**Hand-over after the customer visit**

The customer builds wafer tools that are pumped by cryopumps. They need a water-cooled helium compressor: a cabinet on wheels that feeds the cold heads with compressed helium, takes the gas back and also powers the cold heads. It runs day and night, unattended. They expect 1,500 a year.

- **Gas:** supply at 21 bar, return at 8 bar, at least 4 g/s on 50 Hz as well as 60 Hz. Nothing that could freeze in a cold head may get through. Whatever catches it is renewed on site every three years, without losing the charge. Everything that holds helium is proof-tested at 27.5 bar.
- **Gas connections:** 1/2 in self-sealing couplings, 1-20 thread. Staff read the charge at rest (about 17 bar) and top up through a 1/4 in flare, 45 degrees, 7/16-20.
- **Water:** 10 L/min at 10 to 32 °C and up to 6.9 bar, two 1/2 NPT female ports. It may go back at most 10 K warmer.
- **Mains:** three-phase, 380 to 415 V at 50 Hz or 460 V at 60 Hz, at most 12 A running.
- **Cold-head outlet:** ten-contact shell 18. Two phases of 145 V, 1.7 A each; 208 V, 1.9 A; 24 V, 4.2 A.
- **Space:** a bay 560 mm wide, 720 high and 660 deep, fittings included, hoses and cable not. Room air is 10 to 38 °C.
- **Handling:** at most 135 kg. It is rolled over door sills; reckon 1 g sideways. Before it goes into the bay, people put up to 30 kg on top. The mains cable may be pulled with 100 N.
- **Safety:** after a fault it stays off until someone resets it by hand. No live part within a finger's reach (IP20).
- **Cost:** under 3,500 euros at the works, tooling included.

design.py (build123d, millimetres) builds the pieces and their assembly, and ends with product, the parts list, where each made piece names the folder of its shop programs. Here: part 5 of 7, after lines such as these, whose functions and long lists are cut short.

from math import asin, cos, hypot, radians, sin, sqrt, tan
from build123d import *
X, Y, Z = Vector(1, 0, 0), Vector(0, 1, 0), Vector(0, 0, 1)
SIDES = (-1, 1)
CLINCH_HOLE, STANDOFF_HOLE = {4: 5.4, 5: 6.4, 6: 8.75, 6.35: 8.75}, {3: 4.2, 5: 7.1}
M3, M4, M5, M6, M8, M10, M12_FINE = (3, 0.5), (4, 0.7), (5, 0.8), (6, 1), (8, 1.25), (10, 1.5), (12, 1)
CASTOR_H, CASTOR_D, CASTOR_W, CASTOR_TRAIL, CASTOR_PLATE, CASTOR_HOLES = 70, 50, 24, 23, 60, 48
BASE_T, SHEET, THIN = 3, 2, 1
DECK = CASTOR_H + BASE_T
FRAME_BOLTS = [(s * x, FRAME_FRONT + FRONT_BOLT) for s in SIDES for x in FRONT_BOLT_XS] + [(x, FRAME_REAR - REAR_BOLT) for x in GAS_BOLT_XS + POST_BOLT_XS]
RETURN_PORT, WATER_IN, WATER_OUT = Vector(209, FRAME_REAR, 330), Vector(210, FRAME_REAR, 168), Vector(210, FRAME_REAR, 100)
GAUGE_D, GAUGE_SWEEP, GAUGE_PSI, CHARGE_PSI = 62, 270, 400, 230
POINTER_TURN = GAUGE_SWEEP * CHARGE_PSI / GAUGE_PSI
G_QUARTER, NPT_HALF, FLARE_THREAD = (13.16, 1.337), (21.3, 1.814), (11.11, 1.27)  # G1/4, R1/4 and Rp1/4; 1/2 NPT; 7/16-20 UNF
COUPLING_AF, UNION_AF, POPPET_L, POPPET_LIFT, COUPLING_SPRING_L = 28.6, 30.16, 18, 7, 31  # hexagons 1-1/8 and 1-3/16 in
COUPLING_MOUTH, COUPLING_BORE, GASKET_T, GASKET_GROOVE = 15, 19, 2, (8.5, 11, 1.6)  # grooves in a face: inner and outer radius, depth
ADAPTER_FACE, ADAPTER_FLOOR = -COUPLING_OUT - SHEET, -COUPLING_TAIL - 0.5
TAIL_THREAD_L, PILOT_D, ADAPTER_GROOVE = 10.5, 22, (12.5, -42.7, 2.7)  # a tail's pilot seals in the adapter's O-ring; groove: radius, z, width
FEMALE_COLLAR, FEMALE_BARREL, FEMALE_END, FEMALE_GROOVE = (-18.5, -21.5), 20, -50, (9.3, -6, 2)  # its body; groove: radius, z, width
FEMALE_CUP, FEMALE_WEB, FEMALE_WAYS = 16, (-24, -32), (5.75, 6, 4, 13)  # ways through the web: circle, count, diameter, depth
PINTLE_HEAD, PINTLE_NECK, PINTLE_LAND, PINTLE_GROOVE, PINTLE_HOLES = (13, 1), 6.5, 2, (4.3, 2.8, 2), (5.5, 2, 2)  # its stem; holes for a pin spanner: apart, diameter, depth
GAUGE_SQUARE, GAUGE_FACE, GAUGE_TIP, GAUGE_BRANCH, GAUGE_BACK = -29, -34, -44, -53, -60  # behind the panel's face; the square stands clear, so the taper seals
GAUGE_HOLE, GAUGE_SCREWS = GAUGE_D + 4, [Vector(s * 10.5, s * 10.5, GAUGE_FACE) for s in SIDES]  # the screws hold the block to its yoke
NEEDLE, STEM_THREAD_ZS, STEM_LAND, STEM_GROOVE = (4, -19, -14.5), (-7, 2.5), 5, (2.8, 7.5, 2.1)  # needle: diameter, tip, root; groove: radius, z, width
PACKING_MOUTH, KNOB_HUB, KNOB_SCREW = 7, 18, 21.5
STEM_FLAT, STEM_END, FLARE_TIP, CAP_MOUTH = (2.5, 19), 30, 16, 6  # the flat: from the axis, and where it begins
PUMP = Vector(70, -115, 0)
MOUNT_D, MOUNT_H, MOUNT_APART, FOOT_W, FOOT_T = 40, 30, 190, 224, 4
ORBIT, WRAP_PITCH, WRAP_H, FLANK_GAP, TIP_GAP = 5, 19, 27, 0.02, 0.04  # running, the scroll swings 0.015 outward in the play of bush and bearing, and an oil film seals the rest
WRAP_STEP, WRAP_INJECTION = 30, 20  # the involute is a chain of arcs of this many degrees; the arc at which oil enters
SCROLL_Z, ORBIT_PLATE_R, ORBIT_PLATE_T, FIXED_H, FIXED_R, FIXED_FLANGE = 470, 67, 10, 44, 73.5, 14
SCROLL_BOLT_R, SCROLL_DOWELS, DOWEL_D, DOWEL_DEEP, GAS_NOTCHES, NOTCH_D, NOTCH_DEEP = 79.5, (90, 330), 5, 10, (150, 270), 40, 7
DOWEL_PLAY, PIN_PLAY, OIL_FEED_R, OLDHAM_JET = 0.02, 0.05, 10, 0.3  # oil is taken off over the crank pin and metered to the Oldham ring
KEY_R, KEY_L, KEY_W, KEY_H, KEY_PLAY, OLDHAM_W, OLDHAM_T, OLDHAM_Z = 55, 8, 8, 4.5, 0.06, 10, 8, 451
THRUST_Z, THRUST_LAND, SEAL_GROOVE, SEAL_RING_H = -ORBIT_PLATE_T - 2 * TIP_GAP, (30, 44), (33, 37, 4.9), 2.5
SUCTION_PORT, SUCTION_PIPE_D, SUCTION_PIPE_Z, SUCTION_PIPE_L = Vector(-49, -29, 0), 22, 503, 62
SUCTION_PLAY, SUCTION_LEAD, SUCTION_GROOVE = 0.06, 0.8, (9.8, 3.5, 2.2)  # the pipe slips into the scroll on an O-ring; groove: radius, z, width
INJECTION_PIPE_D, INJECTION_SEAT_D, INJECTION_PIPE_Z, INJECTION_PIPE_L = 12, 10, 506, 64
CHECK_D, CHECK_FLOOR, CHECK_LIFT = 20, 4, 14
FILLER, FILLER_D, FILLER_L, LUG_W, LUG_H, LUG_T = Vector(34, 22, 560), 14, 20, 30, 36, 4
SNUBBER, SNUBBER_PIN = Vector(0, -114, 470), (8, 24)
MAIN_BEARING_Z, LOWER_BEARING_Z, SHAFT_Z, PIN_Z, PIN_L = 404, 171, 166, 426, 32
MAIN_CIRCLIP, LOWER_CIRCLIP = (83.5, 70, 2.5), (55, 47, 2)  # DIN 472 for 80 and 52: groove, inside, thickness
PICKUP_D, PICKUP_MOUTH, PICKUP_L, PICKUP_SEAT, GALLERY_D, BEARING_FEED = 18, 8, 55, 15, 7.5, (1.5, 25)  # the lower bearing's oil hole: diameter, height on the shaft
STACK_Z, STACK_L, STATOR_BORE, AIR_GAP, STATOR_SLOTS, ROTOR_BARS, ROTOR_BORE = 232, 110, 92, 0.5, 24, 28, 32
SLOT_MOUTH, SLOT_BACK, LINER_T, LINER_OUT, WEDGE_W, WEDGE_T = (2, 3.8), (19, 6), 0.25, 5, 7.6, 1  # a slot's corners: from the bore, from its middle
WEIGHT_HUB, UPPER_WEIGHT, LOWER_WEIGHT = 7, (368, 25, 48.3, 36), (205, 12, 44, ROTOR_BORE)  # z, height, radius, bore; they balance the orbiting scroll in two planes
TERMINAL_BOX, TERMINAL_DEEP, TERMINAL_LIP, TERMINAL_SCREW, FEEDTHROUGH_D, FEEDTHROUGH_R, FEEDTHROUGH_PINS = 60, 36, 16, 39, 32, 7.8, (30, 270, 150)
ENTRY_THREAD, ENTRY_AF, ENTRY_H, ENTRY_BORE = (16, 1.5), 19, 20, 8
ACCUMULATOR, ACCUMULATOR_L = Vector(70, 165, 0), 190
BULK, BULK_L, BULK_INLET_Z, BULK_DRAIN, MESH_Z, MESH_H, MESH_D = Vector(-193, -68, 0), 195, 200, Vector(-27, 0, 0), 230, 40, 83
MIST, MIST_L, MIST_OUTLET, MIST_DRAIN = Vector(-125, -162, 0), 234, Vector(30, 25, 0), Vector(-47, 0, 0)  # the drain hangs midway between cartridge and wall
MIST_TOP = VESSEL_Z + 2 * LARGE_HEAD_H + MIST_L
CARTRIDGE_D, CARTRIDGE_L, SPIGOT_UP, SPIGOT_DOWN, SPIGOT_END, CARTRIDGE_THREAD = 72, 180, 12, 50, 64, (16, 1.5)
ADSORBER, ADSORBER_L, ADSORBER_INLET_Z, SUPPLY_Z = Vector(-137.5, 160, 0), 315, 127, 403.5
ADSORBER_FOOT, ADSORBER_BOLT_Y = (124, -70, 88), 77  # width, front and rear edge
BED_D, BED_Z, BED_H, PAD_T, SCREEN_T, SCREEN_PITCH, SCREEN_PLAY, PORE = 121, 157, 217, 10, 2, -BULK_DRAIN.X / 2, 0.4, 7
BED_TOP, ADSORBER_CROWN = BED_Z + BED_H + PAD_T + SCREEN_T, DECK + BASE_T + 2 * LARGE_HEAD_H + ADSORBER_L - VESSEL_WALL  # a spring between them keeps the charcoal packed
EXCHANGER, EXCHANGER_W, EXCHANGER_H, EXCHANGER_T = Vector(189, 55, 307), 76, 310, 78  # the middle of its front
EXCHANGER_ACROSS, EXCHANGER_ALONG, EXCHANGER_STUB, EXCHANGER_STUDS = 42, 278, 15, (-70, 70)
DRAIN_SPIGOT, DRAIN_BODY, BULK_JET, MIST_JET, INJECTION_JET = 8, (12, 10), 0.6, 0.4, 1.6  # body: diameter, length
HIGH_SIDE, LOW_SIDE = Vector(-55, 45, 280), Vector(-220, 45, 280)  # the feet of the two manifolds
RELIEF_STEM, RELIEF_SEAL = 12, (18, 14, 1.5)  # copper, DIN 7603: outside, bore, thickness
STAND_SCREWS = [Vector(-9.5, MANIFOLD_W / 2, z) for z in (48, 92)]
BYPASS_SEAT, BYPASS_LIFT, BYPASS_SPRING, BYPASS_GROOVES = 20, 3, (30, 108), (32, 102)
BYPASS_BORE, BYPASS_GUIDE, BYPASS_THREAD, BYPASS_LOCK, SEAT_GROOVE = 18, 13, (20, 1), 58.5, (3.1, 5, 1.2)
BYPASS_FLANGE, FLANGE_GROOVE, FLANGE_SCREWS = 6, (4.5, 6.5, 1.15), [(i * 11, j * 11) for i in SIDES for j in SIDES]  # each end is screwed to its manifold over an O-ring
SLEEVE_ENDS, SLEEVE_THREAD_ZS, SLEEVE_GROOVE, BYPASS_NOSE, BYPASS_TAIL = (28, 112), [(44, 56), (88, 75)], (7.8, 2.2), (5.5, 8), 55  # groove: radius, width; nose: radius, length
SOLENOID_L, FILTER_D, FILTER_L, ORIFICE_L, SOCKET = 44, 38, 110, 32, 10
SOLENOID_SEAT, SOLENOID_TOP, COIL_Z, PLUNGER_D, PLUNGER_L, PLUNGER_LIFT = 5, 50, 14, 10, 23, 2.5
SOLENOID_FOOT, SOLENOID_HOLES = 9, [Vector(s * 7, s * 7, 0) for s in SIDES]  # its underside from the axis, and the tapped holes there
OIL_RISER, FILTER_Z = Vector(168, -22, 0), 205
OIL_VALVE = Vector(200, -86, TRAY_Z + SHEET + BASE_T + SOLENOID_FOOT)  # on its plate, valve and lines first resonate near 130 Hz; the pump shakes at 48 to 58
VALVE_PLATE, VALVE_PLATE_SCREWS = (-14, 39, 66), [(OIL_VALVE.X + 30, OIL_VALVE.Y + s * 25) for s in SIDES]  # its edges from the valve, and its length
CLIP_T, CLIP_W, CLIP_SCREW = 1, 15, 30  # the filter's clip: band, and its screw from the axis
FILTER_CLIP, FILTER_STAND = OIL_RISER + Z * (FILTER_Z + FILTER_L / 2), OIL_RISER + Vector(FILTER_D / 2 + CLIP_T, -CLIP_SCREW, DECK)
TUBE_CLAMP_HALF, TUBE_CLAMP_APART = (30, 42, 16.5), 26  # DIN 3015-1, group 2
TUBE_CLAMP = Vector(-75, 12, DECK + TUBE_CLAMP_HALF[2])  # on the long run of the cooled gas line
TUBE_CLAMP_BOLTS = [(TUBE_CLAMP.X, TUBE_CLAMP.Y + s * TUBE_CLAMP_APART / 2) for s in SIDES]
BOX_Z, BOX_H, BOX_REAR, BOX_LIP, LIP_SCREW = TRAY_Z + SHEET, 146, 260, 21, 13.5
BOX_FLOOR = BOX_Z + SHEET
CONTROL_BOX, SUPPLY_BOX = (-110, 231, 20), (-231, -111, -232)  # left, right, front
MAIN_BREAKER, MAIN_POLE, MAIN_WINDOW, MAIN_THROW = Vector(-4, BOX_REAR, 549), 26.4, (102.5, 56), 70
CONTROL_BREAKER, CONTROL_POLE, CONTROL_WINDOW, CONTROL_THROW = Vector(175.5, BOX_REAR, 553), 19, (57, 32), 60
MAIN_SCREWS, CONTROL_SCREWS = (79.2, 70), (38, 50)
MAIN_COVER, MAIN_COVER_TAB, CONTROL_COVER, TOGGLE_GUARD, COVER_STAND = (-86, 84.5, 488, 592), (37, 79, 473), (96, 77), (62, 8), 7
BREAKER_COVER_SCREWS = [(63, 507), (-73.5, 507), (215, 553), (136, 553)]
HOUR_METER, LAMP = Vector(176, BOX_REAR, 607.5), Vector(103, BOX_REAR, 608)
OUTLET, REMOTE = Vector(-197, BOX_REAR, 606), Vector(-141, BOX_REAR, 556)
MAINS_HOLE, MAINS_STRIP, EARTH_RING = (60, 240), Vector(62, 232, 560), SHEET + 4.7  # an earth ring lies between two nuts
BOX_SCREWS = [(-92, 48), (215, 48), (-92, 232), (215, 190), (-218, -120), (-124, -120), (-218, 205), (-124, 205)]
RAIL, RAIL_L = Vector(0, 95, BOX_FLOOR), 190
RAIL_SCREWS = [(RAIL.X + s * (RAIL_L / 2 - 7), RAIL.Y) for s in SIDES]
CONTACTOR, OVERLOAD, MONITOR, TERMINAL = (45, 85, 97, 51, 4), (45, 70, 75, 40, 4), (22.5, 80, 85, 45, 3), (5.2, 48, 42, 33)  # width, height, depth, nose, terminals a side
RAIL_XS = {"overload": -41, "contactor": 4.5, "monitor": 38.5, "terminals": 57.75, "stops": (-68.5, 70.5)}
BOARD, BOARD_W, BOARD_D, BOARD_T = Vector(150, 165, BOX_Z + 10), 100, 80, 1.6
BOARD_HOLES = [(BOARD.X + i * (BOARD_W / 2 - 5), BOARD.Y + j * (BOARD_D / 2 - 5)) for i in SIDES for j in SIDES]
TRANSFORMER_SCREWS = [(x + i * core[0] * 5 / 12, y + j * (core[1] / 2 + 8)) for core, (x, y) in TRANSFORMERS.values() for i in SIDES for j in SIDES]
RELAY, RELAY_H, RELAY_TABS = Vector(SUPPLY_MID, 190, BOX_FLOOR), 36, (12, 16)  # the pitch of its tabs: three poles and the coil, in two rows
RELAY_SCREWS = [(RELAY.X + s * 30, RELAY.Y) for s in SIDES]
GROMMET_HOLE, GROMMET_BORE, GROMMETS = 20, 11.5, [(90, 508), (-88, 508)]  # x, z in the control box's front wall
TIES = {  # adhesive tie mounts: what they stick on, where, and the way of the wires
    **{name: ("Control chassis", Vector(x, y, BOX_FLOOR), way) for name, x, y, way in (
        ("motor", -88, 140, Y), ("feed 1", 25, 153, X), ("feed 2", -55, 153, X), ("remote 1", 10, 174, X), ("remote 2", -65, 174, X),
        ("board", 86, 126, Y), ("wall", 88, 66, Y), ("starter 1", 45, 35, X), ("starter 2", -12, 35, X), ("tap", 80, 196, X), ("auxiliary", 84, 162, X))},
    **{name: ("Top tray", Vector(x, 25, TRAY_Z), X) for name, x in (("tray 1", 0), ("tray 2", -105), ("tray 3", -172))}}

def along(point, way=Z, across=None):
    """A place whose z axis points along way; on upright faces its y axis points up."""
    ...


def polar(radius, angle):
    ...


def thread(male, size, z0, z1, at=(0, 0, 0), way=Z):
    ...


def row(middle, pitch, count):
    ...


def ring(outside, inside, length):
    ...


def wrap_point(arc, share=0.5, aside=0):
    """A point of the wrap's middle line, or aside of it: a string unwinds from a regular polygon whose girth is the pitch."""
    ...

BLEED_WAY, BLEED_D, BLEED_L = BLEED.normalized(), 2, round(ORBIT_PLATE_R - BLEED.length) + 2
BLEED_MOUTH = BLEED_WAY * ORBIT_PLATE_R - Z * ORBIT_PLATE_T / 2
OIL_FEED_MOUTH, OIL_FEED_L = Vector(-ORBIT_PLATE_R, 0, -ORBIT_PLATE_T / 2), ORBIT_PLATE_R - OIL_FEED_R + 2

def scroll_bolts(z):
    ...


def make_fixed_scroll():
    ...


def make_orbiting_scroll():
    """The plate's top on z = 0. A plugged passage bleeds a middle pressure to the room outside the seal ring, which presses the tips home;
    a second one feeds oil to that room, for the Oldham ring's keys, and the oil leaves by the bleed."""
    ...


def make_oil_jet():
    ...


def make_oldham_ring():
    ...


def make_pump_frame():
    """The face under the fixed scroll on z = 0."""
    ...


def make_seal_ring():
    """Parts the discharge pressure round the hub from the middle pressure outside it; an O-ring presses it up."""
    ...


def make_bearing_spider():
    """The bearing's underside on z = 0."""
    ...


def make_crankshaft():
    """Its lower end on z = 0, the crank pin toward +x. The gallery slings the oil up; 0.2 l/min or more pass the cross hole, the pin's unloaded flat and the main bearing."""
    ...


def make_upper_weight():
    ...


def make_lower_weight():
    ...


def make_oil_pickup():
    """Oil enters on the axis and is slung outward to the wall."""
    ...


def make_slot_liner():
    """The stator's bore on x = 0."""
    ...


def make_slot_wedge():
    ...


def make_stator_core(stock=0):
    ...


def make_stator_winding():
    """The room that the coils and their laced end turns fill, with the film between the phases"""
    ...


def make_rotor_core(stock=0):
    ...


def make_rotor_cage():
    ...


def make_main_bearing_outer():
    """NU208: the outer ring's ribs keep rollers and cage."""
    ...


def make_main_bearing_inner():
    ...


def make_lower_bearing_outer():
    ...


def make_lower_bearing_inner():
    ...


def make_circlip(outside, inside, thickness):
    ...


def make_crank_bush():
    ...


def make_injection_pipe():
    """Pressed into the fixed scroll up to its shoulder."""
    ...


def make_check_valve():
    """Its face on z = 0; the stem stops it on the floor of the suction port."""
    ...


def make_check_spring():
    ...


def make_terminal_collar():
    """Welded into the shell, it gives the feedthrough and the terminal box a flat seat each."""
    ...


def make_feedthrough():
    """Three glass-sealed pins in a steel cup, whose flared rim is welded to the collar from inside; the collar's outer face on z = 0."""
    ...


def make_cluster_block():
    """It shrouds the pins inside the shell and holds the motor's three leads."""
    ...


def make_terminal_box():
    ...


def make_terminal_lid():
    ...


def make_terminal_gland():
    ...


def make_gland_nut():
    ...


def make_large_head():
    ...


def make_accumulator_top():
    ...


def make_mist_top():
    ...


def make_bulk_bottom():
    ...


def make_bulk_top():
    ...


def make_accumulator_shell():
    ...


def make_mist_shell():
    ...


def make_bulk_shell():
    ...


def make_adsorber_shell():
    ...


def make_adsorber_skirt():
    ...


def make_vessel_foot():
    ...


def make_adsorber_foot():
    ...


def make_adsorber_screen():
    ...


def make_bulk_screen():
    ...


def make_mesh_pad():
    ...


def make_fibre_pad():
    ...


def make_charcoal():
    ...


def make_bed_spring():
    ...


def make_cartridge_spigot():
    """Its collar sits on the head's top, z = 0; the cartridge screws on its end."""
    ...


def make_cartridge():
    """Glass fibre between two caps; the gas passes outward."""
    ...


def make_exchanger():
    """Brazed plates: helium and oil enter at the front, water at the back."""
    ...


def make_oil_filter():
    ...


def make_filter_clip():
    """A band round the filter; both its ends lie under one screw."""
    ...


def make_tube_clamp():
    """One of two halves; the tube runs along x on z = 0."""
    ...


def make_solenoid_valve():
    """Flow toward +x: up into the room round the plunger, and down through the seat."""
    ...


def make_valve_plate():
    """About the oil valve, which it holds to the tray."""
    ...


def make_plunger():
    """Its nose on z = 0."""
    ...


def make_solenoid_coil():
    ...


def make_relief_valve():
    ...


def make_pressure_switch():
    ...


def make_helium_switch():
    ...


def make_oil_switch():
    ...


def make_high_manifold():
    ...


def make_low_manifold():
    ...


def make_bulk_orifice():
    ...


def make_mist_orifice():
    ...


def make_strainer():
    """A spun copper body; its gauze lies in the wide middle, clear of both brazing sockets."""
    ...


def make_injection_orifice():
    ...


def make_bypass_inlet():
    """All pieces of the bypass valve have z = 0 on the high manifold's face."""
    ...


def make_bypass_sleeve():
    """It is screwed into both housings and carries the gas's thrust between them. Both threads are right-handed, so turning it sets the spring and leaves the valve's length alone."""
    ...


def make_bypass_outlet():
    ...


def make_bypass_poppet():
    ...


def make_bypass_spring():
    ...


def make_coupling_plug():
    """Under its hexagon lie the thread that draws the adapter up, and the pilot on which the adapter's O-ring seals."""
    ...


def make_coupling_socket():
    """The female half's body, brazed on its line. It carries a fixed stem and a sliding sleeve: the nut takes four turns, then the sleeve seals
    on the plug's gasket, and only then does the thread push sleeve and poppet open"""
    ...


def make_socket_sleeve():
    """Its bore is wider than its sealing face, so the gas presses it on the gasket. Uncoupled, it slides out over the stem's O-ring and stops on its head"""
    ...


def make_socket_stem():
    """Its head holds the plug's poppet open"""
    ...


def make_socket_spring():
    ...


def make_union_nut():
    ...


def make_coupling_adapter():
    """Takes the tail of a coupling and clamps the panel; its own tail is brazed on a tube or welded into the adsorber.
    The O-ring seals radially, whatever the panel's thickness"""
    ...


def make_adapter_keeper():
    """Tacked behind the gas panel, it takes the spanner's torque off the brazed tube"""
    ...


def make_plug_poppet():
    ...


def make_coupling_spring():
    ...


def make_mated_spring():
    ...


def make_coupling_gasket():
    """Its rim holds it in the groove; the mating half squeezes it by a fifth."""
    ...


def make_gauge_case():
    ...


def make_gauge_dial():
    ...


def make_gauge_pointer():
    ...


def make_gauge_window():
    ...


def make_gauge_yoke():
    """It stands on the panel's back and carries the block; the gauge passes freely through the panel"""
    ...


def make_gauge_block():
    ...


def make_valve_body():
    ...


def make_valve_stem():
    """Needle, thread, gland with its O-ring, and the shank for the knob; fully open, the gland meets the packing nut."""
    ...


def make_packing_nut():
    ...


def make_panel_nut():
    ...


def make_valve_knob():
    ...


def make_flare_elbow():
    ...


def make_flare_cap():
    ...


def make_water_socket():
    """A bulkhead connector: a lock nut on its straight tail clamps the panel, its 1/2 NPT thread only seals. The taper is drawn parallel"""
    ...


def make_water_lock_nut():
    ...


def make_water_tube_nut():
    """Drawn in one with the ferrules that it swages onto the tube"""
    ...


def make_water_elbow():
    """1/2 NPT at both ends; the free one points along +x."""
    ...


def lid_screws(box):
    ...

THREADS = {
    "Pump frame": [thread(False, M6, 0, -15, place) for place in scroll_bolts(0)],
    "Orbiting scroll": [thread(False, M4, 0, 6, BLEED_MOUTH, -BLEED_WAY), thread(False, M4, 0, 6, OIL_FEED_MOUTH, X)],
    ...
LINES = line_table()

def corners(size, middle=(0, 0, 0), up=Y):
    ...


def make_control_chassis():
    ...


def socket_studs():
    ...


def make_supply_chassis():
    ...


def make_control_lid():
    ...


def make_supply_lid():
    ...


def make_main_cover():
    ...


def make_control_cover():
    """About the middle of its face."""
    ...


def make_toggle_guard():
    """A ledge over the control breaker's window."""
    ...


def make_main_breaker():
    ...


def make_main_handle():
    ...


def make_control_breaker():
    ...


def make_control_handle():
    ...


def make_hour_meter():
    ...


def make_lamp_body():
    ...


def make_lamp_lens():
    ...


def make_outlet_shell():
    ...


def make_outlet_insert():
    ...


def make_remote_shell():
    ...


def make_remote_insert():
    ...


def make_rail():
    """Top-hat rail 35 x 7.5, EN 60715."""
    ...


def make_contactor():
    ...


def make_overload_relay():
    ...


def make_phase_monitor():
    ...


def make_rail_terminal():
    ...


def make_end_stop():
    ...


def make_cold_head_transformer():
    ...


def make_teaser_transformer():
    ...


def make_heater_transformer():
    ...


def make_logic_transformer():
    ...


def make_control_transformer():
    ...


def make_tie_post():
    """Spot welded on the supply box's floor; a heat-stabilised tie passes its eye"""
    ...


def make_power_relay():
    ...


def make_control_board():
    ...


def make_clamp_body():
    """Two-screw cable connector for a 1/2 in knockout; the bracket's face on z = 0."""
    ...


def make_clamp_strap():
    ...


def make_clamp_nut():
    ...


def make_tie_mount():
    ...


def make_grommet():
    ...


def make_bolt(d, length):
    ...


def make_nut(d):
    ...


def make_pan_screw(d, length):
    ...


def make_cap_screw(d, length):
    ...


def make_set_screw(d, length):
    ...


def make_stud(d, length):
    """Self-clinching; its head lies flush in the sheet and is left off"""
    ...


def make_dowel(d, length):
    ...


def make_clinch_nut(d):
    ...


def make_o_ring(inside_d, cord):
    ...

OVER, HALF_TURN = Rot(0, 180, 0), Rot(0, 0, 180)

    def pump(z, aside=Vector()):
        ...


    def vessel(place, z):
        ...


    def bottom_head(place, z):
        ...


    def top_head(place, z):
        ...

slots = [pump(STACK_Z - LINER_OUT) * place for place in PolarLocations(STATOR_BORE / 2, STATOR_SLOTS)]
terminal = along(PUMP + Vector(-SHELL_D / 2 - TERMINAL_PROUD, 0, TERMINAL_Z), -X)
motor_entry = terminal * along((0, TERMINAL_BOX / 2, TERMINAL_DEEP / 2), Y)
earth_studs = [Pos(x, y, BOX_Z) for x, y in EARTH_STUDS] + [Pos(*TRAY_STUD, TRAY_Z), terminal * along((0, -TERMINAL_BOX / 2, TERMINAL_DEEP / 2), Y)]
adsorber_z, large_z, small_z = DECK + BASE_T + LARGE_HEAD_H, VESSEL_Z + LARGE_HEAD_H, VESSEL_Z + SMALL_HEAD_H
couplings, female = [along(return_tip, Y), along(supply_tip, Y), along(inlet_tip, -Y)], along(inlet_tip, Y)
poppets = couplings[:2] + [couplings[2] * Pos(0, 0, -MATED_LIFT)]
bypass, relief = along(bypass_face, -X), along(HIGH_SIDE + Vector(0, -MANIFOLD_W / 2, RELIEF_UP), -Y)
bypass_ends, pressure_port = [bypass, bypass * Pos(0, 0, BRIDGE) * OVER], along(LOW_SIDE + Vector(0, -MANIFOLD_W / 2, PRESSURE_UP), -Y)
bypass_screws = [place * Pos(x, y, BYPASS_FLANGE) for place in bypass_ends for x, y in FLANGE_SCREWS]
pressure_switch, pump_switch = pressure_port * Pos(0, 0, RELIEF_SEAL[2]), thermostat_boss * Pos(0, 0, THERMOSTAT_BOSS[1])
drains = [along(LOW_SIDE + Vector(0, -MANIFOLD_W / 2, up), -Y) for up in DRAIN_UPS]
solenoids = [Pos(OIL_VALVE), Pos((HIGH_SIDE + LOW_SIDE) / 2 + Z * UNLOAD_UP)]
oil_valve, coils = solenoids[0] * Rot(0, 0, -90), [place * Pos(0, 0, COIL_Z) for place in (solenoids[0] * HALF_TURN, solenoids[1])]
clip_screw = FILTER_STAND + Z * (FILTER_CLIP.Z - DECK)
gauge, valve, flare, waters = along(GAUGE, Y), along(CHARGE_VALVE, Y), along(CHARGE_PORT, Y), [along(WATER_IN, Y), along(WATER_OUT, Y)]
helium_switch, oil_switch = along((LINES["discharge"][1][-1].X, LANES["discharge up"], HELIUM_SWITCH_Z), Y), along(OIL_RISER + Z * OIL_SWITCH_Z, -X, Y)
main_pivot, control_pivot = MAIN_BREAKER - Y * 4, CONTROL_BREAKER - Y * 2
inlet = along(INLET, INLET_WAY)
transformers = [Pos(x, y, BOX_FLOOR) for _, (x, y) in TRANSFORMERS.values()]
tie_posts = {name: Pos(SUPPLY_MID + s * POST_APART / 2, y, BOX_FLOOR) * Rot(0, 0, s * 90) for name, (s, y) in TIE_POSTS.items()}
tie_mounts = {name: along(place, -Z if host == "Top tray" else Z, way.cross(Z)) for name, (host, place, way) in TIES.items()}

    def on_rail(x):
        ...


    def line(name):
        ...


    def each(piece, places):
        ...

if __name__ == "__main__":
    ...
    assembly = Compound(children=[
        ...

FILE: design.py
        pump(SUCTION_PIPE_Z + SUCTION_GROOVE[1] + SUCTION_GROOVE[2] / 2, SUCTION_PORT) * make_o_ring(19.5, 1.5),  # Suction seal
        pump(INJECTION_PIPE_Z, wrap_point(WRAP_INJECTION)) * make_injection_pipe(),  # Injection pipe
        pump(SUCTION_PIPE_Z, SUCTION_PORT) * make_check_valve(),  # Check valve
        pump(SCROLL_Z + CHECK_FLOOR, SUCTION_PORT) * make_check_spring(),  # Check spring
        pump(SCROLL_Z) * make_fixed_scroll(),  # Fixed scroll
        *each(make_cap_screw(6, 25), [pump(0, place) for place in scroll_bolts(SCROLL_Z + FIXED_FLANGE)]),  # Scroll screw
        *each(make_dowel(DOWEL_D, 16), [pump(SCROLL_Z - 8, polar(SCROLL_BOLT_R, angle)) for angle in SCROLL_DOWELS]),  # Scroll dowel
        pump(SCROLL_Z - TIP_GAP, X * ORBIT) * make_orbiting_scroll(),  # Orbiting scroll
        pump(PIN_Z + 3, X * ORBIT) * make_crank_bush(),  # Crank bush
        pump(SCROLL_Z - TIP_GAP, X * ORBIT) * along(OIL_FEED_MOUTH + X * 0.5, -X) * make_oil_jet(),  # Oil jet

        pump(OLDHAM_Z, X * ORBIT) * make_oldham_ring(),  # Oldham ring
        pump(SCROLL_Z) * make_pump_frame(),  # Pump frame
        pump(SCROLL_Z + THRUST_Z + TIP_GAP - SEAL_RING_H) * make_seal_ring(),  # Seal ring
        pump(SCROLL_Z + THRUST_Z + (TIP_GAP - SEAL_RING_H - SEAL_GROOVE[2]) / 2) * make_o_ring(67, 3),  # Seal ring energiser
        pump(SHAFT_Z) * make_crankshaft(),  # Crankshaft
        pump(SHAFT_Z - PICKUP_L) * make_oil_pickup(),  # Oil pickup
        pump(UPPER_WEIGHT[0]) * HALF_TURN * make_upper_weight(),  # Upper weight
        pump(LOWER_WEIGHT[0]) * make_lower_weight(),  # Lower weight
        *each(make_set_screw(5, 6), [along(PUMP + way * (hole / 2 + 6) + Z * (z + high / 2), way) for (z, high, _, hole), way in ((UPPER_WEIGHT, X), (LOWER_WEIGHT, -X))]),  # Weight screw
        pump(MAIN_BEARING_Z) * make_main_bearing_outer(),  # Main bearing outer
        pump(MAIN_BEARING_Z) * make_main_bearing_inner(),  # Main bearing inner
        pump(MAIN_BEARING_Z - MAIN_CIRCLIP[2]) * make_circlip(*MAIN_CIRCLIP),  # Main circlip
        pump(LOWER_BEARING_Z) * make_lower_bearing_outer(),  # Lower bearing outer
        pump(LOWER_BEARING_Z) * make_lower_bearing_inner(),  # Lower bearing inner
        pump(LOWER_BEARING_Z - LOWER_CIRCLIP[2]) * make_circlip(*LOWER_CIRCLIP),  # Bearing circlip
        pump(LOWER_BEARING_Z) * make_bearing_spider(),  # Bearing spider
        pump(STACK_Z) * make_stator_core(),  # Stator core
        pump(STACK_Z) * make_stator_winding(),  # Stator winding
        *each(make_slot_liner(), slots),  # Slot liner
        *each(make_slot_wedge(), [place * Pos(SLOT_MOUTH[0] + WEDGE_T / 2, 0) for place in slots]),  # Slot wedge
        pump(STACK_Z) * make_rotor_core(),  # Rotor core
        pump(STACK_Z) * make_rotor_cage(),  # Rotor cage
        terminal * OVER * make_terminal_collar(),  # Terminal collar
        terminal * make_feedthrough(),  # Feedthrough
        terminal * make_cluster_block(),  # Cluster block
        terminal * make_terminal_box(),  # Terminal box
        motor_entry * make_terminal_gland(),  # Terminal gland
        motor_entry * Pos(0, 0, -SHEET) * OVER * make_gland_nut(),  # Gland nut
        *each(make_clinch_nut(4), [terminal * Pos(0, s * TERMINAL_SCREW, TERMINAL_DEEP - SHEET) * OVER for s in SIDES]),  # Terminal nut
        terminal * Pos(0, 0, TERMINAL_DEEP + THIN) * OVER * make_terminal_lid(),  # Terminal lid

        *each(make_vessel_foot(), [vessel(place, DECK) for place in (ACCUMULATOR, MIST, BULK)]),  # Vessel foot
        *each(make_bolt(10, 12), [along(place + Z * CASTOR_H, -Z) for place in (ACCUMULATOR, MIST, BULK)]),  # Vessel bolt
        *each(make_large_head(), [bottom_head(ACCUMULATOR, large_z), bottom_head(MIST, large_z), bottom_head(ADSORBER, adsorber_z), top_head(ADSORBER, adsorber_z + ADSORBER_L)]),  # Vessel head
        vessel(ACCUMULATOR, large_z) * make_accumulator_shell(),  # Accumulator shell
        top_head(ACCUMULATOR, large_z + ACCUMULATOR_L) * make_accumulator_top(),  # Accumulator top
        bottom_head(BULK, small_z) * make_bulk_bottom(),  # Bulk separator bottom
        vessel(BULK, small_z) * make_bulk_shell(),  # Bulk separator shell
        top_head(BULK, small_z + BULK_L) * make_bulk_top(),  # Bulk separator top
        *each(make_bulk_screen(), [vessel(BULK, MESH_Z - SCREEN_T), vessel(BULK, MESH_Z + MESH_H)]),  # Bulk screen
        vessel(BULK, MESH_Z) * make_mesh_pad(),  # Mesh pad
        vessel(MIST, large_z) * make_mist_shell(),  # Mist separator shell
        top_head(MIST, large_z + MIST_L) * make_mist_top(),  # Mist separator top
        vessel(MIST, MIST_TOP) * make_cartridge_spigot(),  # Cartridge spigot
        vessel(MIST, MIST_TOP - SPIGOT_DOWN) * make_cartridge(),  # Mist filter cartridge
        vessel(ADSORBER, DECK) * make_adsorber_foot(),  # Adsorber foot
        vessel(ADSORBER, DECK + BASE_T) * make_adsorber_skirt(),  # Adsorber skirt
        vessel(ADSORBER, adsorber_z) * make_adsorber_shell(),  # Adsorber shell
        *each(make_adsorber_screen(), [vessel(ADSORBER, BED_Z - PAD_T - SCREEN_T), vessel(ADSORBER, BED_Z + BED_H + PAD_T)]),  # Adsorber screen
        *each(make_fibre_pad(), [vessel(ADSORBER, BED_Z - PAD_T), vessel(ADSORBER, BED_Z + BED_H)]),  # Glass fibre pad
        vessel(ADSORBER, BED_Z) * make_charcoal(),  # Charcoal filter bed
        vessel(ADSORBER, BED_TOP) * make_bed_spring(),  # Bed spring
        vessel(ADSORBER + Y * ADSORBER_BOLT_Y, DECK + BASE_T) * make_bolt(6.35, 12.7),  # Adsorber bolt
        vessel(ADSORBER + Y * ADSORBER_BOLT_Y, CASTOR_H) * OVER * make_clinch_nut(6.35),  # Adsorber nut

        *each(make_coupling_plug(), couplings),  # Coupling plug
        *each(make_coupling_adapter(), couplings),  # Coupling adapter
        along(RETURN_PORT - Y * SHEET, -Y) * make_adapter_keeper(),  # Adapter keeper
        *each(ring(28, 24.2, SHEET), [place * Pos(0, 0, ADAPTER_FACE) for place in couplings[1:]]),  # Coupling washer
        *each(make_o_ring(22, 2), [place * Pos(0, 0, ADAPTER_GROOVE[1] - ADAPTER_GROOVE[2] / 2) for place in couplings]),  # Adapter seal
        *each(make_coupling_gasket(), [place * Pos(0, 0, -GASKET_GROOVE[2]) for place in couplings]),  # Coupling gasket
        *each(make_plug_poppet(), poppets),  # Plug poppet
        *each(make_o_ring(12.5, 1.5), [place * Pos(0, 0, -2) for place in poppets]),  # Poppet seal
        *each(make_coupling_spring(), [place * Pos(0, 0, -POPPET_L - COUPLING_SPRING_L) for place in couplings[:2]]),  # Coupling spring
        couplings[2] * Pos(0, 0, -POPPET_L - COUPLING_SPRING_L) * make_mated_spring(),  # Mated spring
        female * make_coupling_socket(),  # Coupling socket
        female * make_socket_sleeve(),  # Socket sleeve
        female * make_socket_stem(),  # Socket stem
        female * Pos(0, 0, FEMALE_WEB[0]) * make_socket_spring(),  # Socket spring
        female * Pos(0, 0, FEMALE_GROOVE[1] - FEMALE_GROOVE[2] / 2) * make_o_ring(18.5, 1.5),  # Socket sleeve seal
        female * Pos(0, 0, PINTLE_GROOVE[1] + PINTLE_GROOVE[2] / 2) * make_o_ring(8.5, 1.5),  # Socket stem seal
        female * make_union_nut(),  # Union nut

        Pos(EXCHANGER) * make_exchanger(),  # Heat exchanger
        Pos(OIL_RISER + Z * FILTER_Z) * make_oil_filter(),  # Oil filter
        Pos(FILTER_CLIP) * make_filter_clip(),  # Filter clip
        *each(make_tube_clamp(), [Pos(TUBE_CLAMP) * OVER, Pos(TUBE_CLAMP)]),  # Tube clamp
        *each(make_bolt(6, 40), [Pos(x, y, TUBE_CLAMP.Z + TUBE_CLAMP_HALF[2]) for x, y in TUBE_CLAMP_BOLTS]),  # Tube clamp bolt
        oil_valve * make_solenoid_valve(),  # Oil valve
        oil_valve * Pos(0, 0, SOLENOID_SEAT) * make_plunger(),  # Oil valve plunger
        Pos(OIL_VALVE.X, OIL_VALVE.Y, BOX_Z) * make_valve_plate(),  # Valve plate
        *each(make_bolt(4, 8), [oil_valve * along(hole - Z * (SOLENOID_FOOT + BASE_T), -Z) for hole in SOLENOID_HOLES]),  # Valve bolt
        *each(make_pan_screw(5, 10), [Pos(x, y, BOX_Z + BASE_T) for x, y in VALVE_PLATE_SCREWS]),  # Valve plate screw
        solenoids[1] * HALF_TURN * make_solenoid_valve(),  # Unload valve
        solenoids[1] * Pos(0, 0, SOLENOID_SEAT + PLUNGER_LIFT) * make_plunger(),  # Unload valve plunger
        *each(make_solenoid_coil(), coils),  # Solenoid coil
        along(LINES["oil link"][1][-1] + Y * SOCKET, -Y) * make_injection_orifice(),  # Injection orifice
        Pos(HIGH_SIDE) * make_high_manifold(),  # High manifold
        Pos(LOW_SIDE) * make_low_manifold(),  # Low manifold
        *each(make_pan_screw(5, 10), [along(m + place + Y * BASE_T, Y) for m in (HIGH_SIDE, LOW_SIDE) for place in STAND_SCREWS] + [Pos(x, y, BOX_FLOOR) for x, y in BOX_SCREWS]
              + [along(clip_screw - X * 2 * CLIP_T, -X)]),  # Screw M5
        pressure_port * ring(*RELIEF_SEAL),  # Pressure switch seal
        pressure_switch * make_pressure_switch(),  # Pressure switch
        relief * ring(*RELIEF_SEAL),  # Relief seal
        relief * Pos(0, 0, RELIEF_SEAL[2]) * make_relief_valve(),  # Relief valve
        drains[0] * make_bulk_orifice(),  # Bulk orifice
        drains[1] * make_mist_orifice(),  # Mist orifice
        *each(make_strainer(), [place * Pos(0, 0, DRAIN_BODY[1]) for place in drains]),  # Strainer
        bypass * make_bypass_inlet(),  # Bypass inlet
        bypass * make_bypass_sleeve(),  # Bypass sleeve
        bypass * make_bypass_outlet(),  # Bypass outlet
        bypass * make_bypass_poppet(),  # Bypass poppet
        bypass * Pos(0, 0, BYPASS_SPRING[0]) * make_bypass_spring(),  # Bypass spring
        bypass * Pos(0, 0, BYPASS_SEAT + SEAT_GROOVE[2] / 2) * make_o_ring(6, 1.5),  # Bypass seat seal
        *each(make_o_ring(15.5, 1.5), [bypass * Pos(0, 0, z + SLEEVE_GROOVE[1] / 2) for z in BYPASS_GROOVES]),  # Bypass sleeve seal
        *each(make_o_ring(10, 1.5), [place * Pos(0, 0, FLANGE_GROOVE[2] / 2) for place in bypass_ends]),  # Bypass flange seal
        *each(make_cap_screw(4, 12), bypass_screws),  # Bypass screw
        bypass * along((0, BYPASS_THREAD[0] / 2 + 4, BYPASS_LOCK), Y) * make_set_screw(4, 4),  # Set screw-1
        helium_switch * make_helium_switch(),  # Helium thermal switch
        oil_switch * make_oil_switch(),  # Oil thermal switch
        line("return"),  # Return line
        line("suction"),  # Suction line
        line("discharge"),  # Discharge line
        line("cooled gas"),  # Cooled gas line
        line("transfer"),  # Transfer line
        line("clean gas"),  # Clean gas line
        line("adsorber"),  # Adsorber line
        line("bypass"),  # Bypass line
        line("sump"),  # Sump line
        line("cooled oil"),  # Cooled oil line
        line("oil riser"),  # Oil riser line
        line("oil link"),  # Oil link line
        line("injection"),  # Injection line
        *each(line("unload"), [Pos(), solenoids[1] * HALF_TURN * solenoids[1].inverse()]),  # Unload line
        line("bulk drain"),  # Bulk drain line
        line("mist drain"),  # Mist drain line
        line("gauge"),  # Gauge line
        line("charge"),  # Charge line
        line("flare"),  # Flare line
        line("water in"),  # Water in line
        line("water out"),  # Water out line

        gauge * make_gauge_case(),  # Gauge case
        gauge * Pos(0, 0, 1) * make_gauge_dial(),  # Gauge dial
        gauge * Pos(0, 0, 3) * Rot(0, 0, GAUGE_SWEEP / 2 - POINTER_TURN) * make_gauge_pointer(),  # Gauge pointer
        gauge * make_gauge_window(),  # Gauge window
        gauge * Pos(0, 0, GAUGE_FACE) * make_gauge_yoke(),  # Gauge yoke
        gauge * make_gauge_block(),  # Gauge block
        *each(make_pan_screw(4, 8), [gauge * Pos(place + Z * SHEET) for place in GAUGE_SCREWS]),  # Gauge screw
        valve * make_valve_body(),  # Charge valve body
        valve * make_valve_stem(),  # Charge valve stem
        valve * Pos(0, 0, STEM_GROOVE[1] + STEM_GROOVE[2] / 2) * make_o_ring(5.5, 1.5),  # Stem seal
        valve * make_packing_nut(),  # Packing nut
        valve * ring(18, 12.2, 1),  # Valve washer
        *each(make_panel_nut(), [valve * Pos(0, 0, 1) * Rot(0, 0, 30), along(LAMP - Y * SHEET, -Y)]),  # Panel nut
        valve * make_valve_knob(),  # Charge valve knob
        valve * along((0, -STEM_FLAT[0] - 4, KNOB_SCREW), -Y) * make_set_screw(4, 4),  # Set screw-2
        pump(SCROLL_Z - TIP_GAP, X * ORBIT) * along(BLEED_MOUTH - BLEED_WAY * 0.5, BLEED_WAY) * make_set_screw(4, 4),  # Set screw-3
        flare * make_flare_elbow(),  # Flare elbow
        *each(make_flare_cap(), [flare * Rot(0, 0, 30), Pos(PUMP + FILLER)]),  # Flare cap
        *each(make_water_socket(), waters),  # Water socket
        *each(make_water_lock_nut(), waters),  # Water lock nut
        *each(make_water_tube_nut(), waters),  # Water tube nut
        *each(make_water_elbow(), waters),  # Water elbow

        Pos(0, 0, BOX_Z) * make_control_chassis(),  # Control chassis
        Pos(0, 0, BOX_Z) * make_supply_chassis(),  # Supply chassis
        Pos(0, 0, BOX_Z + BOX_H + THIN) * make_control_lid(),  # Control lid
        Pos(0, 0, BOX_Z + BOX_H + THIN) * make_supply_lid(),  # Supply lid
        Pos(0, BOX_REAR + COVER_STAND, 0) * make_main_cover(),  # Main breaker cover
        Pos(CONTROL_BREAKER + Y * COVER_STAND) * make_control_cover(),  # Control breaker cover
        Pos(CONTROL_BREAKER + Vector(0, COVER_STAND, CONTROL_WINDOW[1] / 2 + 0.5)) * make_toggle_guard(),  # Toggle guard
        *each(ring(STANDOFF_HOLE[5], 5, 8), [along((x, BOX_REAR - SHEET, z), Y) for x, z in BREAKER_COVER_SCREWS]),  # Cover standoff
        along(MAIN_BREAKER, Y) * make_main_breaker(),  # Main breaker
        along(main_pivot, Y) * Rot(MAIN_THROW / 2, 0, 0) * make_main_handle(),  # Main breaker handle
        along(CONTROL_BREAKER, Y) * make_control_breaker(),  # Control breaker
        along(control_pivot, Y) * Rot(-CONTROL_THROW / 2, 0, 0) * make_control_handle(),  # Control breaker handle
        along(HOUR_METER, Y) * make_hour_meter(),  # Hour meter
        along(LAMP, Y) * make_lamp_body(),  # Lamp
        along(LAMP + Y * 3, Y) * make_lamp_lens(),  # Lamp lens
        along(OUTLET, Y) * make_outlet_shell(),  # Outlet shell
        along(OUTLET, Y) * make_outlet_insert(),  # Outlet insert
        along(REMOTE, Y) * make_remote_shell(),  # Remote shell
        along(REMOTE, Y) * make_remote_insert(),  # Remote insert
        *each(make_stud(3, 10), [along(place, -Y) for place in socket_studs()]),  # Socket stud
        *each(make_nut(3), [along(place - Y * (SHEET + 3), -Y) for place in socket_studs()]),  # Socket nut
        Pos(RAIL) * make_rail(),  # Rail
        on_rail(RAIL_XS["contactor"]) * make_contactor(),  # Contactor
        on_rail(RAIL_XS["overload"]) * make_overload_relay(),  # Overload relay
        on_rail(RAIL_XS["monitor"]) * make_phase_monitor(),  # Phase monitor
        *each(make_rail_terminal(), [on_rail(x) for x in row(RAIL_XS["terminals"], TERMINAL[0], 3)]),  # Rail terminal
        *each(make_end_stop(), [on_rail(x) for x in RAIL_XS["stops"]]),  # End stop
        transformers[0] * make_cold_head_transformer(),  # Cold head transformer
        transformers[1] * make_teaser_transformer(),  # Teaser transformer
        transformers[2] * make_heater_transformer(),  # Heater transformer
        transformers[3] * make_logic_transformer(),  # Logic transformer
        transformers[4] * make_control_transformer(),  # Control transformer
        *each(make_tie_post(), list(tie_posts.values())),  # Tie post
        Pos(RELAY) * make_power_relay(),  # Power relay
        Pos(BOARD) * make_control_board(),  # Control board
        *each(ring(STANDOFF_HOLE[3], 3, BOARD.Z - BOX_Z), [Pos(x, y, BOX_Z) for x, y in BOARD_HOLES]),  # Board standoff
        *each(make_pan_screw(3, 6), [Pos(x, y, BOARD.Z + BOARD_T) for x, y in BOARD_HOLES] + [along(place, Y) for place in corners(CONTROL_SCREWS, CONTROL_BREAKER, Z)]),  # Screw M3
        *each(make_pan_screw(4, 8), [Pos(x, y, BOX_FLOOR + SHEET) for x, y in TRANSFORMER_SCREWS + RELAY_SCREWS] + [Pos(x, y, BOX_FLOOR + 1) for x, y in RAIL_SCREWS]
              + [along(place, Y) for place in corners(MAIN_SCREWS, MAIN_BREAKER, Z)]),  # Screw M4
        *each(make_pan_screw(4, 8), [Pos(x, y, BOX_Z + BOX_H + THIN) for box in (CONTROL_BOX, SUPPLY_BOX) for x, y in lid_screws(box)]
              + [place * Pos(0, 0, SOLENOID_TOP + 2) for place in solenoids]),  # Lid screw
        *each(make_bolt(4, 8), [terminal * Pos(0, s * TERMINAL_SCREW, TERMINAL_DEEP + THIN) for s in SIDES]),  # Terminal bolt
        *each(make_stud(5, 16), earth_studs),  # Earth stud
        *each(make_nut(5), [place * Pos(0, 0, z) for z in (SHEET, EARTH_RING + 1) for place in earth_studs]),  # Earth nut

        *each(make_tie_mount(), list(tie_mounts.values())),  # Tie mount
        *each(make_grommet(), [along((x, CONTROL_BOX[2], z), -Y) for x, z in GROMMETS] + [Pos(*MAINS_HOLE, BOX_FLOOR), pump(BOX_Z, Y * SNUBBER.Y)]),  # Grommet
        inlet * make_clamp_body(),  # Cable clamp
        inlet * make_clamp_strap(),  # Clamp strap
        inlet * Pos(0, 0, -BASE_T - 4) * make_clamp_nut(),  # Clamp nut
        *each(make_pan_screw(4, 16), [inlet * along((s * 15.5, 3, 10.5), Y) for s in SIDES]),  # Clamp screw
    ])

    def copies(name, first, last=None):
        """copies("Pin", 3) are Pin-1 to Pin-3; copies("Pin", 3, 5) are Pin-3 to Pin-5."""
        return [f"{name}-{k}" for k in (range(first, last + 1) if last else range(1, first + 1))]

    def named(name):
        return name if name[0] == "@" or name.rpartition("-")[2].isdigit() else name + "-1"

    def put(names, way=None, travel=40, **more):
        step = {"put": [named(name) for name in ([names] if isinstance(names, str) else names)], **more}
        return step if way is None else {**step, "from": way, "travel": travel}

    def group(name, *steps):
        return {"group": name, "steps": list(steps)}

    def join(how, host, *others):
        return [[named(other), named(host), how] for other in others]

    def made(material, finish, *names):
        return {name: {"folder": name.lower().replace(" ", "_"), "material": material, "finish": finish, "threads": THREADS.get(name, [])} for name in names}

    def bought(what, material, finish, grams, **more):
        return {"bought": what, "material": material, "finish": finish, "grams": grams, **more}

    def tie_mount(name):
        return f"Tie mount-{list(TIES).index(name) + 1}"

    def mounts_on(sheet):
        return [tie_mount(name) for name, (host, *_) in TIES.items() if host == sheet]

    def cover_fixing(first, last, way):
        return [put(copies("Cup washer", first, last), way), put(copies("Cover screw", first, last), way)]

    def post_steps(name):
        return [put(name), put([f"Frame nut-{k}" for k in POST_NUTS[name]], Z), put([f"Frame nut-{k + len(FRAME_BOLTS)}" for k in POST_NUTS[name]], -Z)]

    def coupling_steps(k, spring, way):
        return [put(name, way, 60) for name in (f"Adapter seal-{k}", spring, f"@poppet {k}", *[f"Coupling washer-{k - 1}"] * (k > 1), f"Coupling plug-{k}", f"Coupling gasket-{k}")]

    POST_NUTS = {"Front upright-1": (1, 2), "Front upright-2": (3, 4), "Gas panel-1": (5, 6), "Rear post-1": (7,)}
    COVER_PAINT, GREY_PAINT, SLATE, VESSEL_PAINT = "#bdbbae paint", "#b4b2a4 paint", "#434b56 paint", "#3f4c58 paint"
    CASTOR, MOUNT, NU208 = "plate swivel castor 70 high with a black nylon wheel 50 x 24, 100 kg", "neoprene vibration mount 40 x 30, M8 male and female", "cylindrical roller bearing NU208 C3, 40 x 80 x 18, 62 kN"
    DIAL_GAUGE, PILOT_LAMP = "back-entry pressure gauge 63, 0 to 28 bar, R1/4 taper stem", "pilot lamp 24 V 0.5 W, green, square bezel 16, M12 x 1"
    BREAKER_4, BREAKER_3 = "hydraulic-magnetic circuit breaker switch, 3 poles 15 A 480 V and a shunt trip pole", "hydraulic-magnetic circuit breaker switch, 3 poles 5 A 480 V"
    SOLENOID_VALVES = {f"{name} valve": f"2/2 valve with direct solenoid actuator and return spring, normally {rest}, seat 4, 3/8 in brazing sockets, 35 bar" for name, rest in (("Oil", "closed"), ("Unload", "open"))}
    CABLE_CLAMP = "two-screw cable clamp connector, 1/2 in knockout"
    SOCKET_18, SOCKET_20 = "circular box receptacle MIL-DTL-5015 shell 18, 1-1/8-18 UNEF, 10 sockets 13 A", "circular box receptacle MIL-DTL-5015 shell 20, 1-1/4-18 UNEF, 14 sockets 13 A"

    pieces = {
        **made("ABS V0", COVER_PAINT, "Hood", "Side cover", "Corner cover", "Rear cover"),
        **made("ABS V0", "#3a3c3e plastic", "Grille"),
        **made("polyester film", "#0f62b8 plastic", "Front label"),
        **made("polyester film", "white plastic", "Rating label"),
        **made("steel DC01", GREY_PAINT, "Base", "Brace", "Exchanger bracket", "Manifold stand", "Filter stand", "Valve plate"),
        **made("steel DC01", GREY_PAINT, "Front upright", "Rear post", "Control chassis", "Supply chassis", "Tie post", "Main breaker cover", "Control breaker cover", "Toggle guard"),
        **made("aluminium 5052-H32", GREY_PAINT, "Control lid", "Supply lid"),
        **made("steel DC01", SLATE, "Gas panel", "Gauge yoke", "Adapter keeper", "Top tray", "Inlet bracket", "Partition", "Hood bridge"),
        **made("steel DC01", "black paint", "Pump bottom", "Pump top", "Terminal box", "Terminal lid"),
        **made("mild steel S235", "black paint", "Pump foot", "Pump shell", "Discharge stub", "Sump stub", "Suction pipe", "Injection pipe", "Oil filler", "Lifting lug", "Snubber lug", "Terminal collar", "Thermostat boss"),
        **made("cast iron", "cast iron", "Fixed scroll", "Orbiting scroll", "Pump frame", "Bearing spider"),
        **made("aluminium 6061-T6", "aluminium", "Oldham ring", "Check valve"),
        **made("alloy steel 42CrMo4", "ground steel", "Crankshaft"),
        **made("mild steel S235", "steel", "Oil pickup", "Upper weight", "Lower weight"),
        **made("electrical steel M400-50A", "steel", "Stator core", "Rotor core"),
        **made("copper winding", "copper", "Stator winding"),
        **made("aluminium A380", "aluminium", "Rotor cage"),
        **made("steel DC01", VESSEL_PAINT, "Vessel head", "Accumulator top", "Bulk separator bottom", "Bulk separator top", "Mist separator top"),
        **made("mild steel S235", VESSEL_PAINT, "Vessel foot", "Accumulator shell", "Bulk separator shell", "Mist separator shell", "Adsorber shell", "Adsorber skirt", "Adsorber foot", "Cartridge spigot"),
        **made("steel DC01", "steel", "Bulk screen", "Adsorber screen"),
        **made("rubber FKM", "black rubber", "Coupling gasket"),
        **made("stainless steel 304", "stainless", *[f"{name.capitalize()} line" for name in LINES], "Check spring", "Coupling spring", "Mated spring", "Socket spring", "Bypass spring", "Bed spring"),
        **made("stainless steel 303", "stainless", "Coupling plug", "Socket sleeve", "Socket stem", "Bypass poppet", "Charge valve stem"),
        **made("stainless steel 304", "stainless", "Coupling adapter", "Coupling socket"),
        **made("free-cutting steel 11SMnPb30", "zinc steel", "Union nut"),
        **made("stainless steel 303", "blackened steel", "Plug poppet"),
        **made("brass C360", "brass", "Injection orifice", "Bulk orifice", "Mist orifice", "High manifold", "Low manifold", "Bypass inlet", "Bypass sleeve", "Bypass outlet", "Gauge block",
               "Charge valve body", "Packing nut", "Flare cap"),
        **made("brass C360", "nickel", "Flare elbow"),
        **made("PTFE", "dark grey plastic", "Seal ring"),
        **made("polyester film", "white plastic", "Slot liner"),
        **made("G10 laminate", "#b9c48a plastic", "Slot wedge"),
        **made("FR4", "green", "Control board"),
        "Charge valve knob": bought("fluted valve knob 34, bore 6, M4 set screw", "bakelite", "black plastic", 14, threads=[thread(False, M4, 3, 8, Z * KNOB_SCREW, -Y)]),
        "Cover screw": bought("raised countersunk screw, cross recess, ISO 7047 M5 x 16", "stainless steel 304", "stainless", 2.6, threads=[thread(True, M5, 0, -13.5)]),
        "Cup washer": bought("cup washer for M5 countersunk screws, 13.5 x 2.6", "stainless steel 304", "stainless", 1),
        "Adsorber bolt": bought("hexagon bolt 1/4-20 x 1/2 in", "steel", "zinc steel", 6, threads=[thread(True, (6.35, 1.27), 0, -12.7)]),
        "Adsorber nut": bought("self-clinching nut 1/4-20", "steel", "zinc steel", 2.3, threads=[thread(False, (6.35, 1.27), -0.9, 4)]),
        **{name: {"bought": size} for name, size in {
            "Clinch nut": "CLINCH M5", "Corner screw": "TAPPING 4.2x13", "Frame bolt": "ISO4017 M6x12", "Frame nut": "CLINCH M6", "Nut M6": "ISO7040 M6", "Castor stud": "STUD M6x15", "Mount bolt": "ISO4017 M8x12",
            "Mount nut": "ISO7040 M8", "Scroll screw": "ISO4762 M6x25", "Scroll dowel": "ISO2338 5x16", "Shell pin": "ISO2338 6x10", "Weight screw": "ISO4026 M5x6", "Vessel bolt": "ISO4017 M10x12", "Screw M5": "ISO7045 M5x10",
            "Set screw": "ISO4026 M4x4", "Cover standoff": "STANDOFF M5x8", "Board standoff": "STANDOFF M3x10", "Socket nut": "ISO4032 M3", "Screw M3": "ISO7045 M3x6",
            "Screw M4": "ISO7045 M4x8", "Lid screw": "ISO7045 M4x8", "Terminal bolt": "ISO4017 M4x8", "Terminal nut": "CLINCH M4", "Tube clamp bolt": "ISO4017 M6x40",
            "Clamp screw": "ISO7045 M4x16", "Earth stud": "STUD M5x16", "Earth nut": "ISO4032 M5", "Brace stud": "STUD M6x12", "Brace nut": "ISO4032 M6", "Snubber pin": "ISO2338 8x24", "Gauge screw": "ISO7045 M4x8",
            "Valve bolt": "ISO4017 M4x8", "Valve plate screw": "ISO7045 M5x10", "Bypass screw": "ISO4762 M4x12", "Lower bearing outer": "BEARING 6205", "Lower bearing inner": "BEARING 6205"}.items()},
        **{name: {"bought": size, "material": "rubber FKM"} for name, size in {
            "Adapter seal": "ORING 22x2", "Poppet seal": "ORING 12.5x1.5", "Bypass seat seal": "ORING 6x1.5", "Bypass sleeve seal": "ORING 15.5x1.5", "Stem seal": "ORING 5.5x1.5",
            "Seal ring energiser": "ORING 67x3", "Socket sleeve seal": "ORING 18.5x1.5", "Socket stem seal": "ORING 8.5x1.5", "Suction seal": "ORING 19.5x1.5", "Bypass flange seal": "ORING 10x1.5"}.items()},
        "Socket stud": {"bought": "STUD M3x10", "finish": GREY_PAINT},  # flush heads, coated with the wall
        "Castor plate": bought(CASTOR, "zinc steel", "zinc steel", 86),
        "Castor fork": bought(CASTOR, "zinc steel", "zinc steel", 93),
        "Castor wheel": bought(CASTOR, "PA6", "black plastic", 30),
        "Mount foot": bought(MOUNT, "zinc steel", "zinc steel", 22, threads=[thread(False, M8, 0, 10)]),
        "Mount rubber": bought(MOUNT, "rubber CR", "black rubber", 37),
        "Mount stud": bought(MOUNT, "zinc steel", "zinc steel", 28, threads=[thread(True, M8, MOUNT_H, MOUNT_H + 23)]),
        "Main bearing outer": bought(NU208 + ": outer ring with rollers", "bearing steel 100Cr6", "ground steel", 280),
        "Main bearing inner": bought(NU208 + ": separable inner ring", "bearing steel 100Cr6", "ground steel", 90),
        "Main circlip": bought("circlip for a bore of 80, 2.5 thick, DIN 472", "spring steel", "blackened steel", 22, flexible=True),
        "Bearing circlip": bought("circlip for a bore of 52, 2 thick, DIN 472", "spring steel", "blackened steel", 8, flexible=True),
        "Crank bush": bought("wrapped steel-backed bronze bush 30 x 34 x 30, for oil", "steel and bronze", "bronze", 45),
        "Feedthrough": bought("hermetic motor terminal, three glass-sealed pins, 600 V 25 A", "mild steel S235", "steel", 40),
        "Cluster block": bought("cluster block for a three-pin hermetic terminal, with crimp receptacles, 600 V 25 A", "PBT-GF30", "black plastic", 12),
        "Terminal gland": bought("cable gland M16 x 1.5, silicone insert for 5 to 10", "brass", "nickel", 22, threads=[thread(True, ENTRY_THREAD, 0, -6)]),
        "Gland nut": bought("gland lock nut M16 x 1.5", "brass", "nickel", 3, threads=[thread(False, ENTRY_THREAD, 0, 3)]),
        "Oil jet": bought(f"orifice screw M4 x 4, jet {OLDHAM_JET}", "stainless steel 303", "stainless", 0.3, threads=[thread(True, M4, 0, -4)]),
        "Glass fibre pad": bought(f"needled glass fibre filter pad {BED_D} x {PAD_T}, porous, bakeable", "glass fibre", "white", 18),
        "Mesh pad": bought(f"knitted wire mesh filter pad {MESH_D} x {MESH_H}, porous", "stainless steel 304", "stainless", 45),
        "Mist filter cartridge": bought("coalescing filter cartridge 72 x 180, porous glass fibre, M16 x 1.5", "glass fibre and steel", "#e3d58c", 320, threads=[thread(False, CARTRIDGE_THREAD, 0, -12)]),
        "Charcoal filter bed": bought("activated charcoal filter granules, porous, 2.5 litres", "activated charcoal", "black", 1200),
        "Heat exchanger": bought("brazed plate heat exchanger 76 x 310, 30 plates, two circuits against water, 6 kW, 30 bar, brazing sockets", "stainless steel 316", "stainless", 3400,
                                 threads=[thread(True, M6, 0, 12, (0, EXCHANGER_T, z), Y) for z in EXCHANGER_STUDS]),
        "Oil filter": bought("in-line oil filter 38 x 110, 40 micron, 3/8 in brazing sockets", "mild steel S235", "steel", 190),
        "Tube clamp": bought("half of a tube clamp for 12.7, DIN 3015-1 group 2", "PP", "#2f7d4f plastic", 12),
        "Filter clip": bought("steel P-clip 38, band 15 x 1, DIN 3016", "steel", "zinc steel", 20),
        **{name: bought(unit, "brass", "brass", 138, threads=[thread(False, M4, SOLENOID_TOP, SOLENOID_TOP - 8), *[thread(False, M4, 0, 7, hole - Z * SOLENOID_FOOT) for hole in SOLENOID_HOLES]])
           for name, unit in SOLENOID_VALVES.items()},
        **{f"{name} plunger": bought(unit, "stainless steel 430", "stainless", 12) for name, unit in SOLENOID_VALVES.items()},
        "Solenoid coil": bought("solenoid coil 24 V AC 9 W, 6.3 spades", "PBT-GF30", "black plastic", 160),
        "Relief valve": bought("relief valve 25 bar, G1/4", "brass", "brass", 60, threads=[thread(True, G_QUARTER, 0, -RELIEF_STEM)]),
        **{name: bought("copper sealing washer DIN 7603 A 14 x 18 x 1.5", "copper", "copper", 1.3) for name in ("Relief seal", "Pressure switch seal")},
        "Strainer": bought("in-line strainer 19 x 60, wire gauze 100 micron, 1/4 in brazing sockets, 45 bar", "copper", "copper", 25),
        "Helium thermal switch": bought("bimetal thermostat with spring clip for 1/2 in tube, 99 C, opens when hot, 10 A", "spring steel", "black plastic", 9),
        "Oil thermal switch": bought("bimetal thermostat with spring clip for 3/8 in tube, 50 C, opens when hot, 10 A", "spring steel", "black plastic", 9),
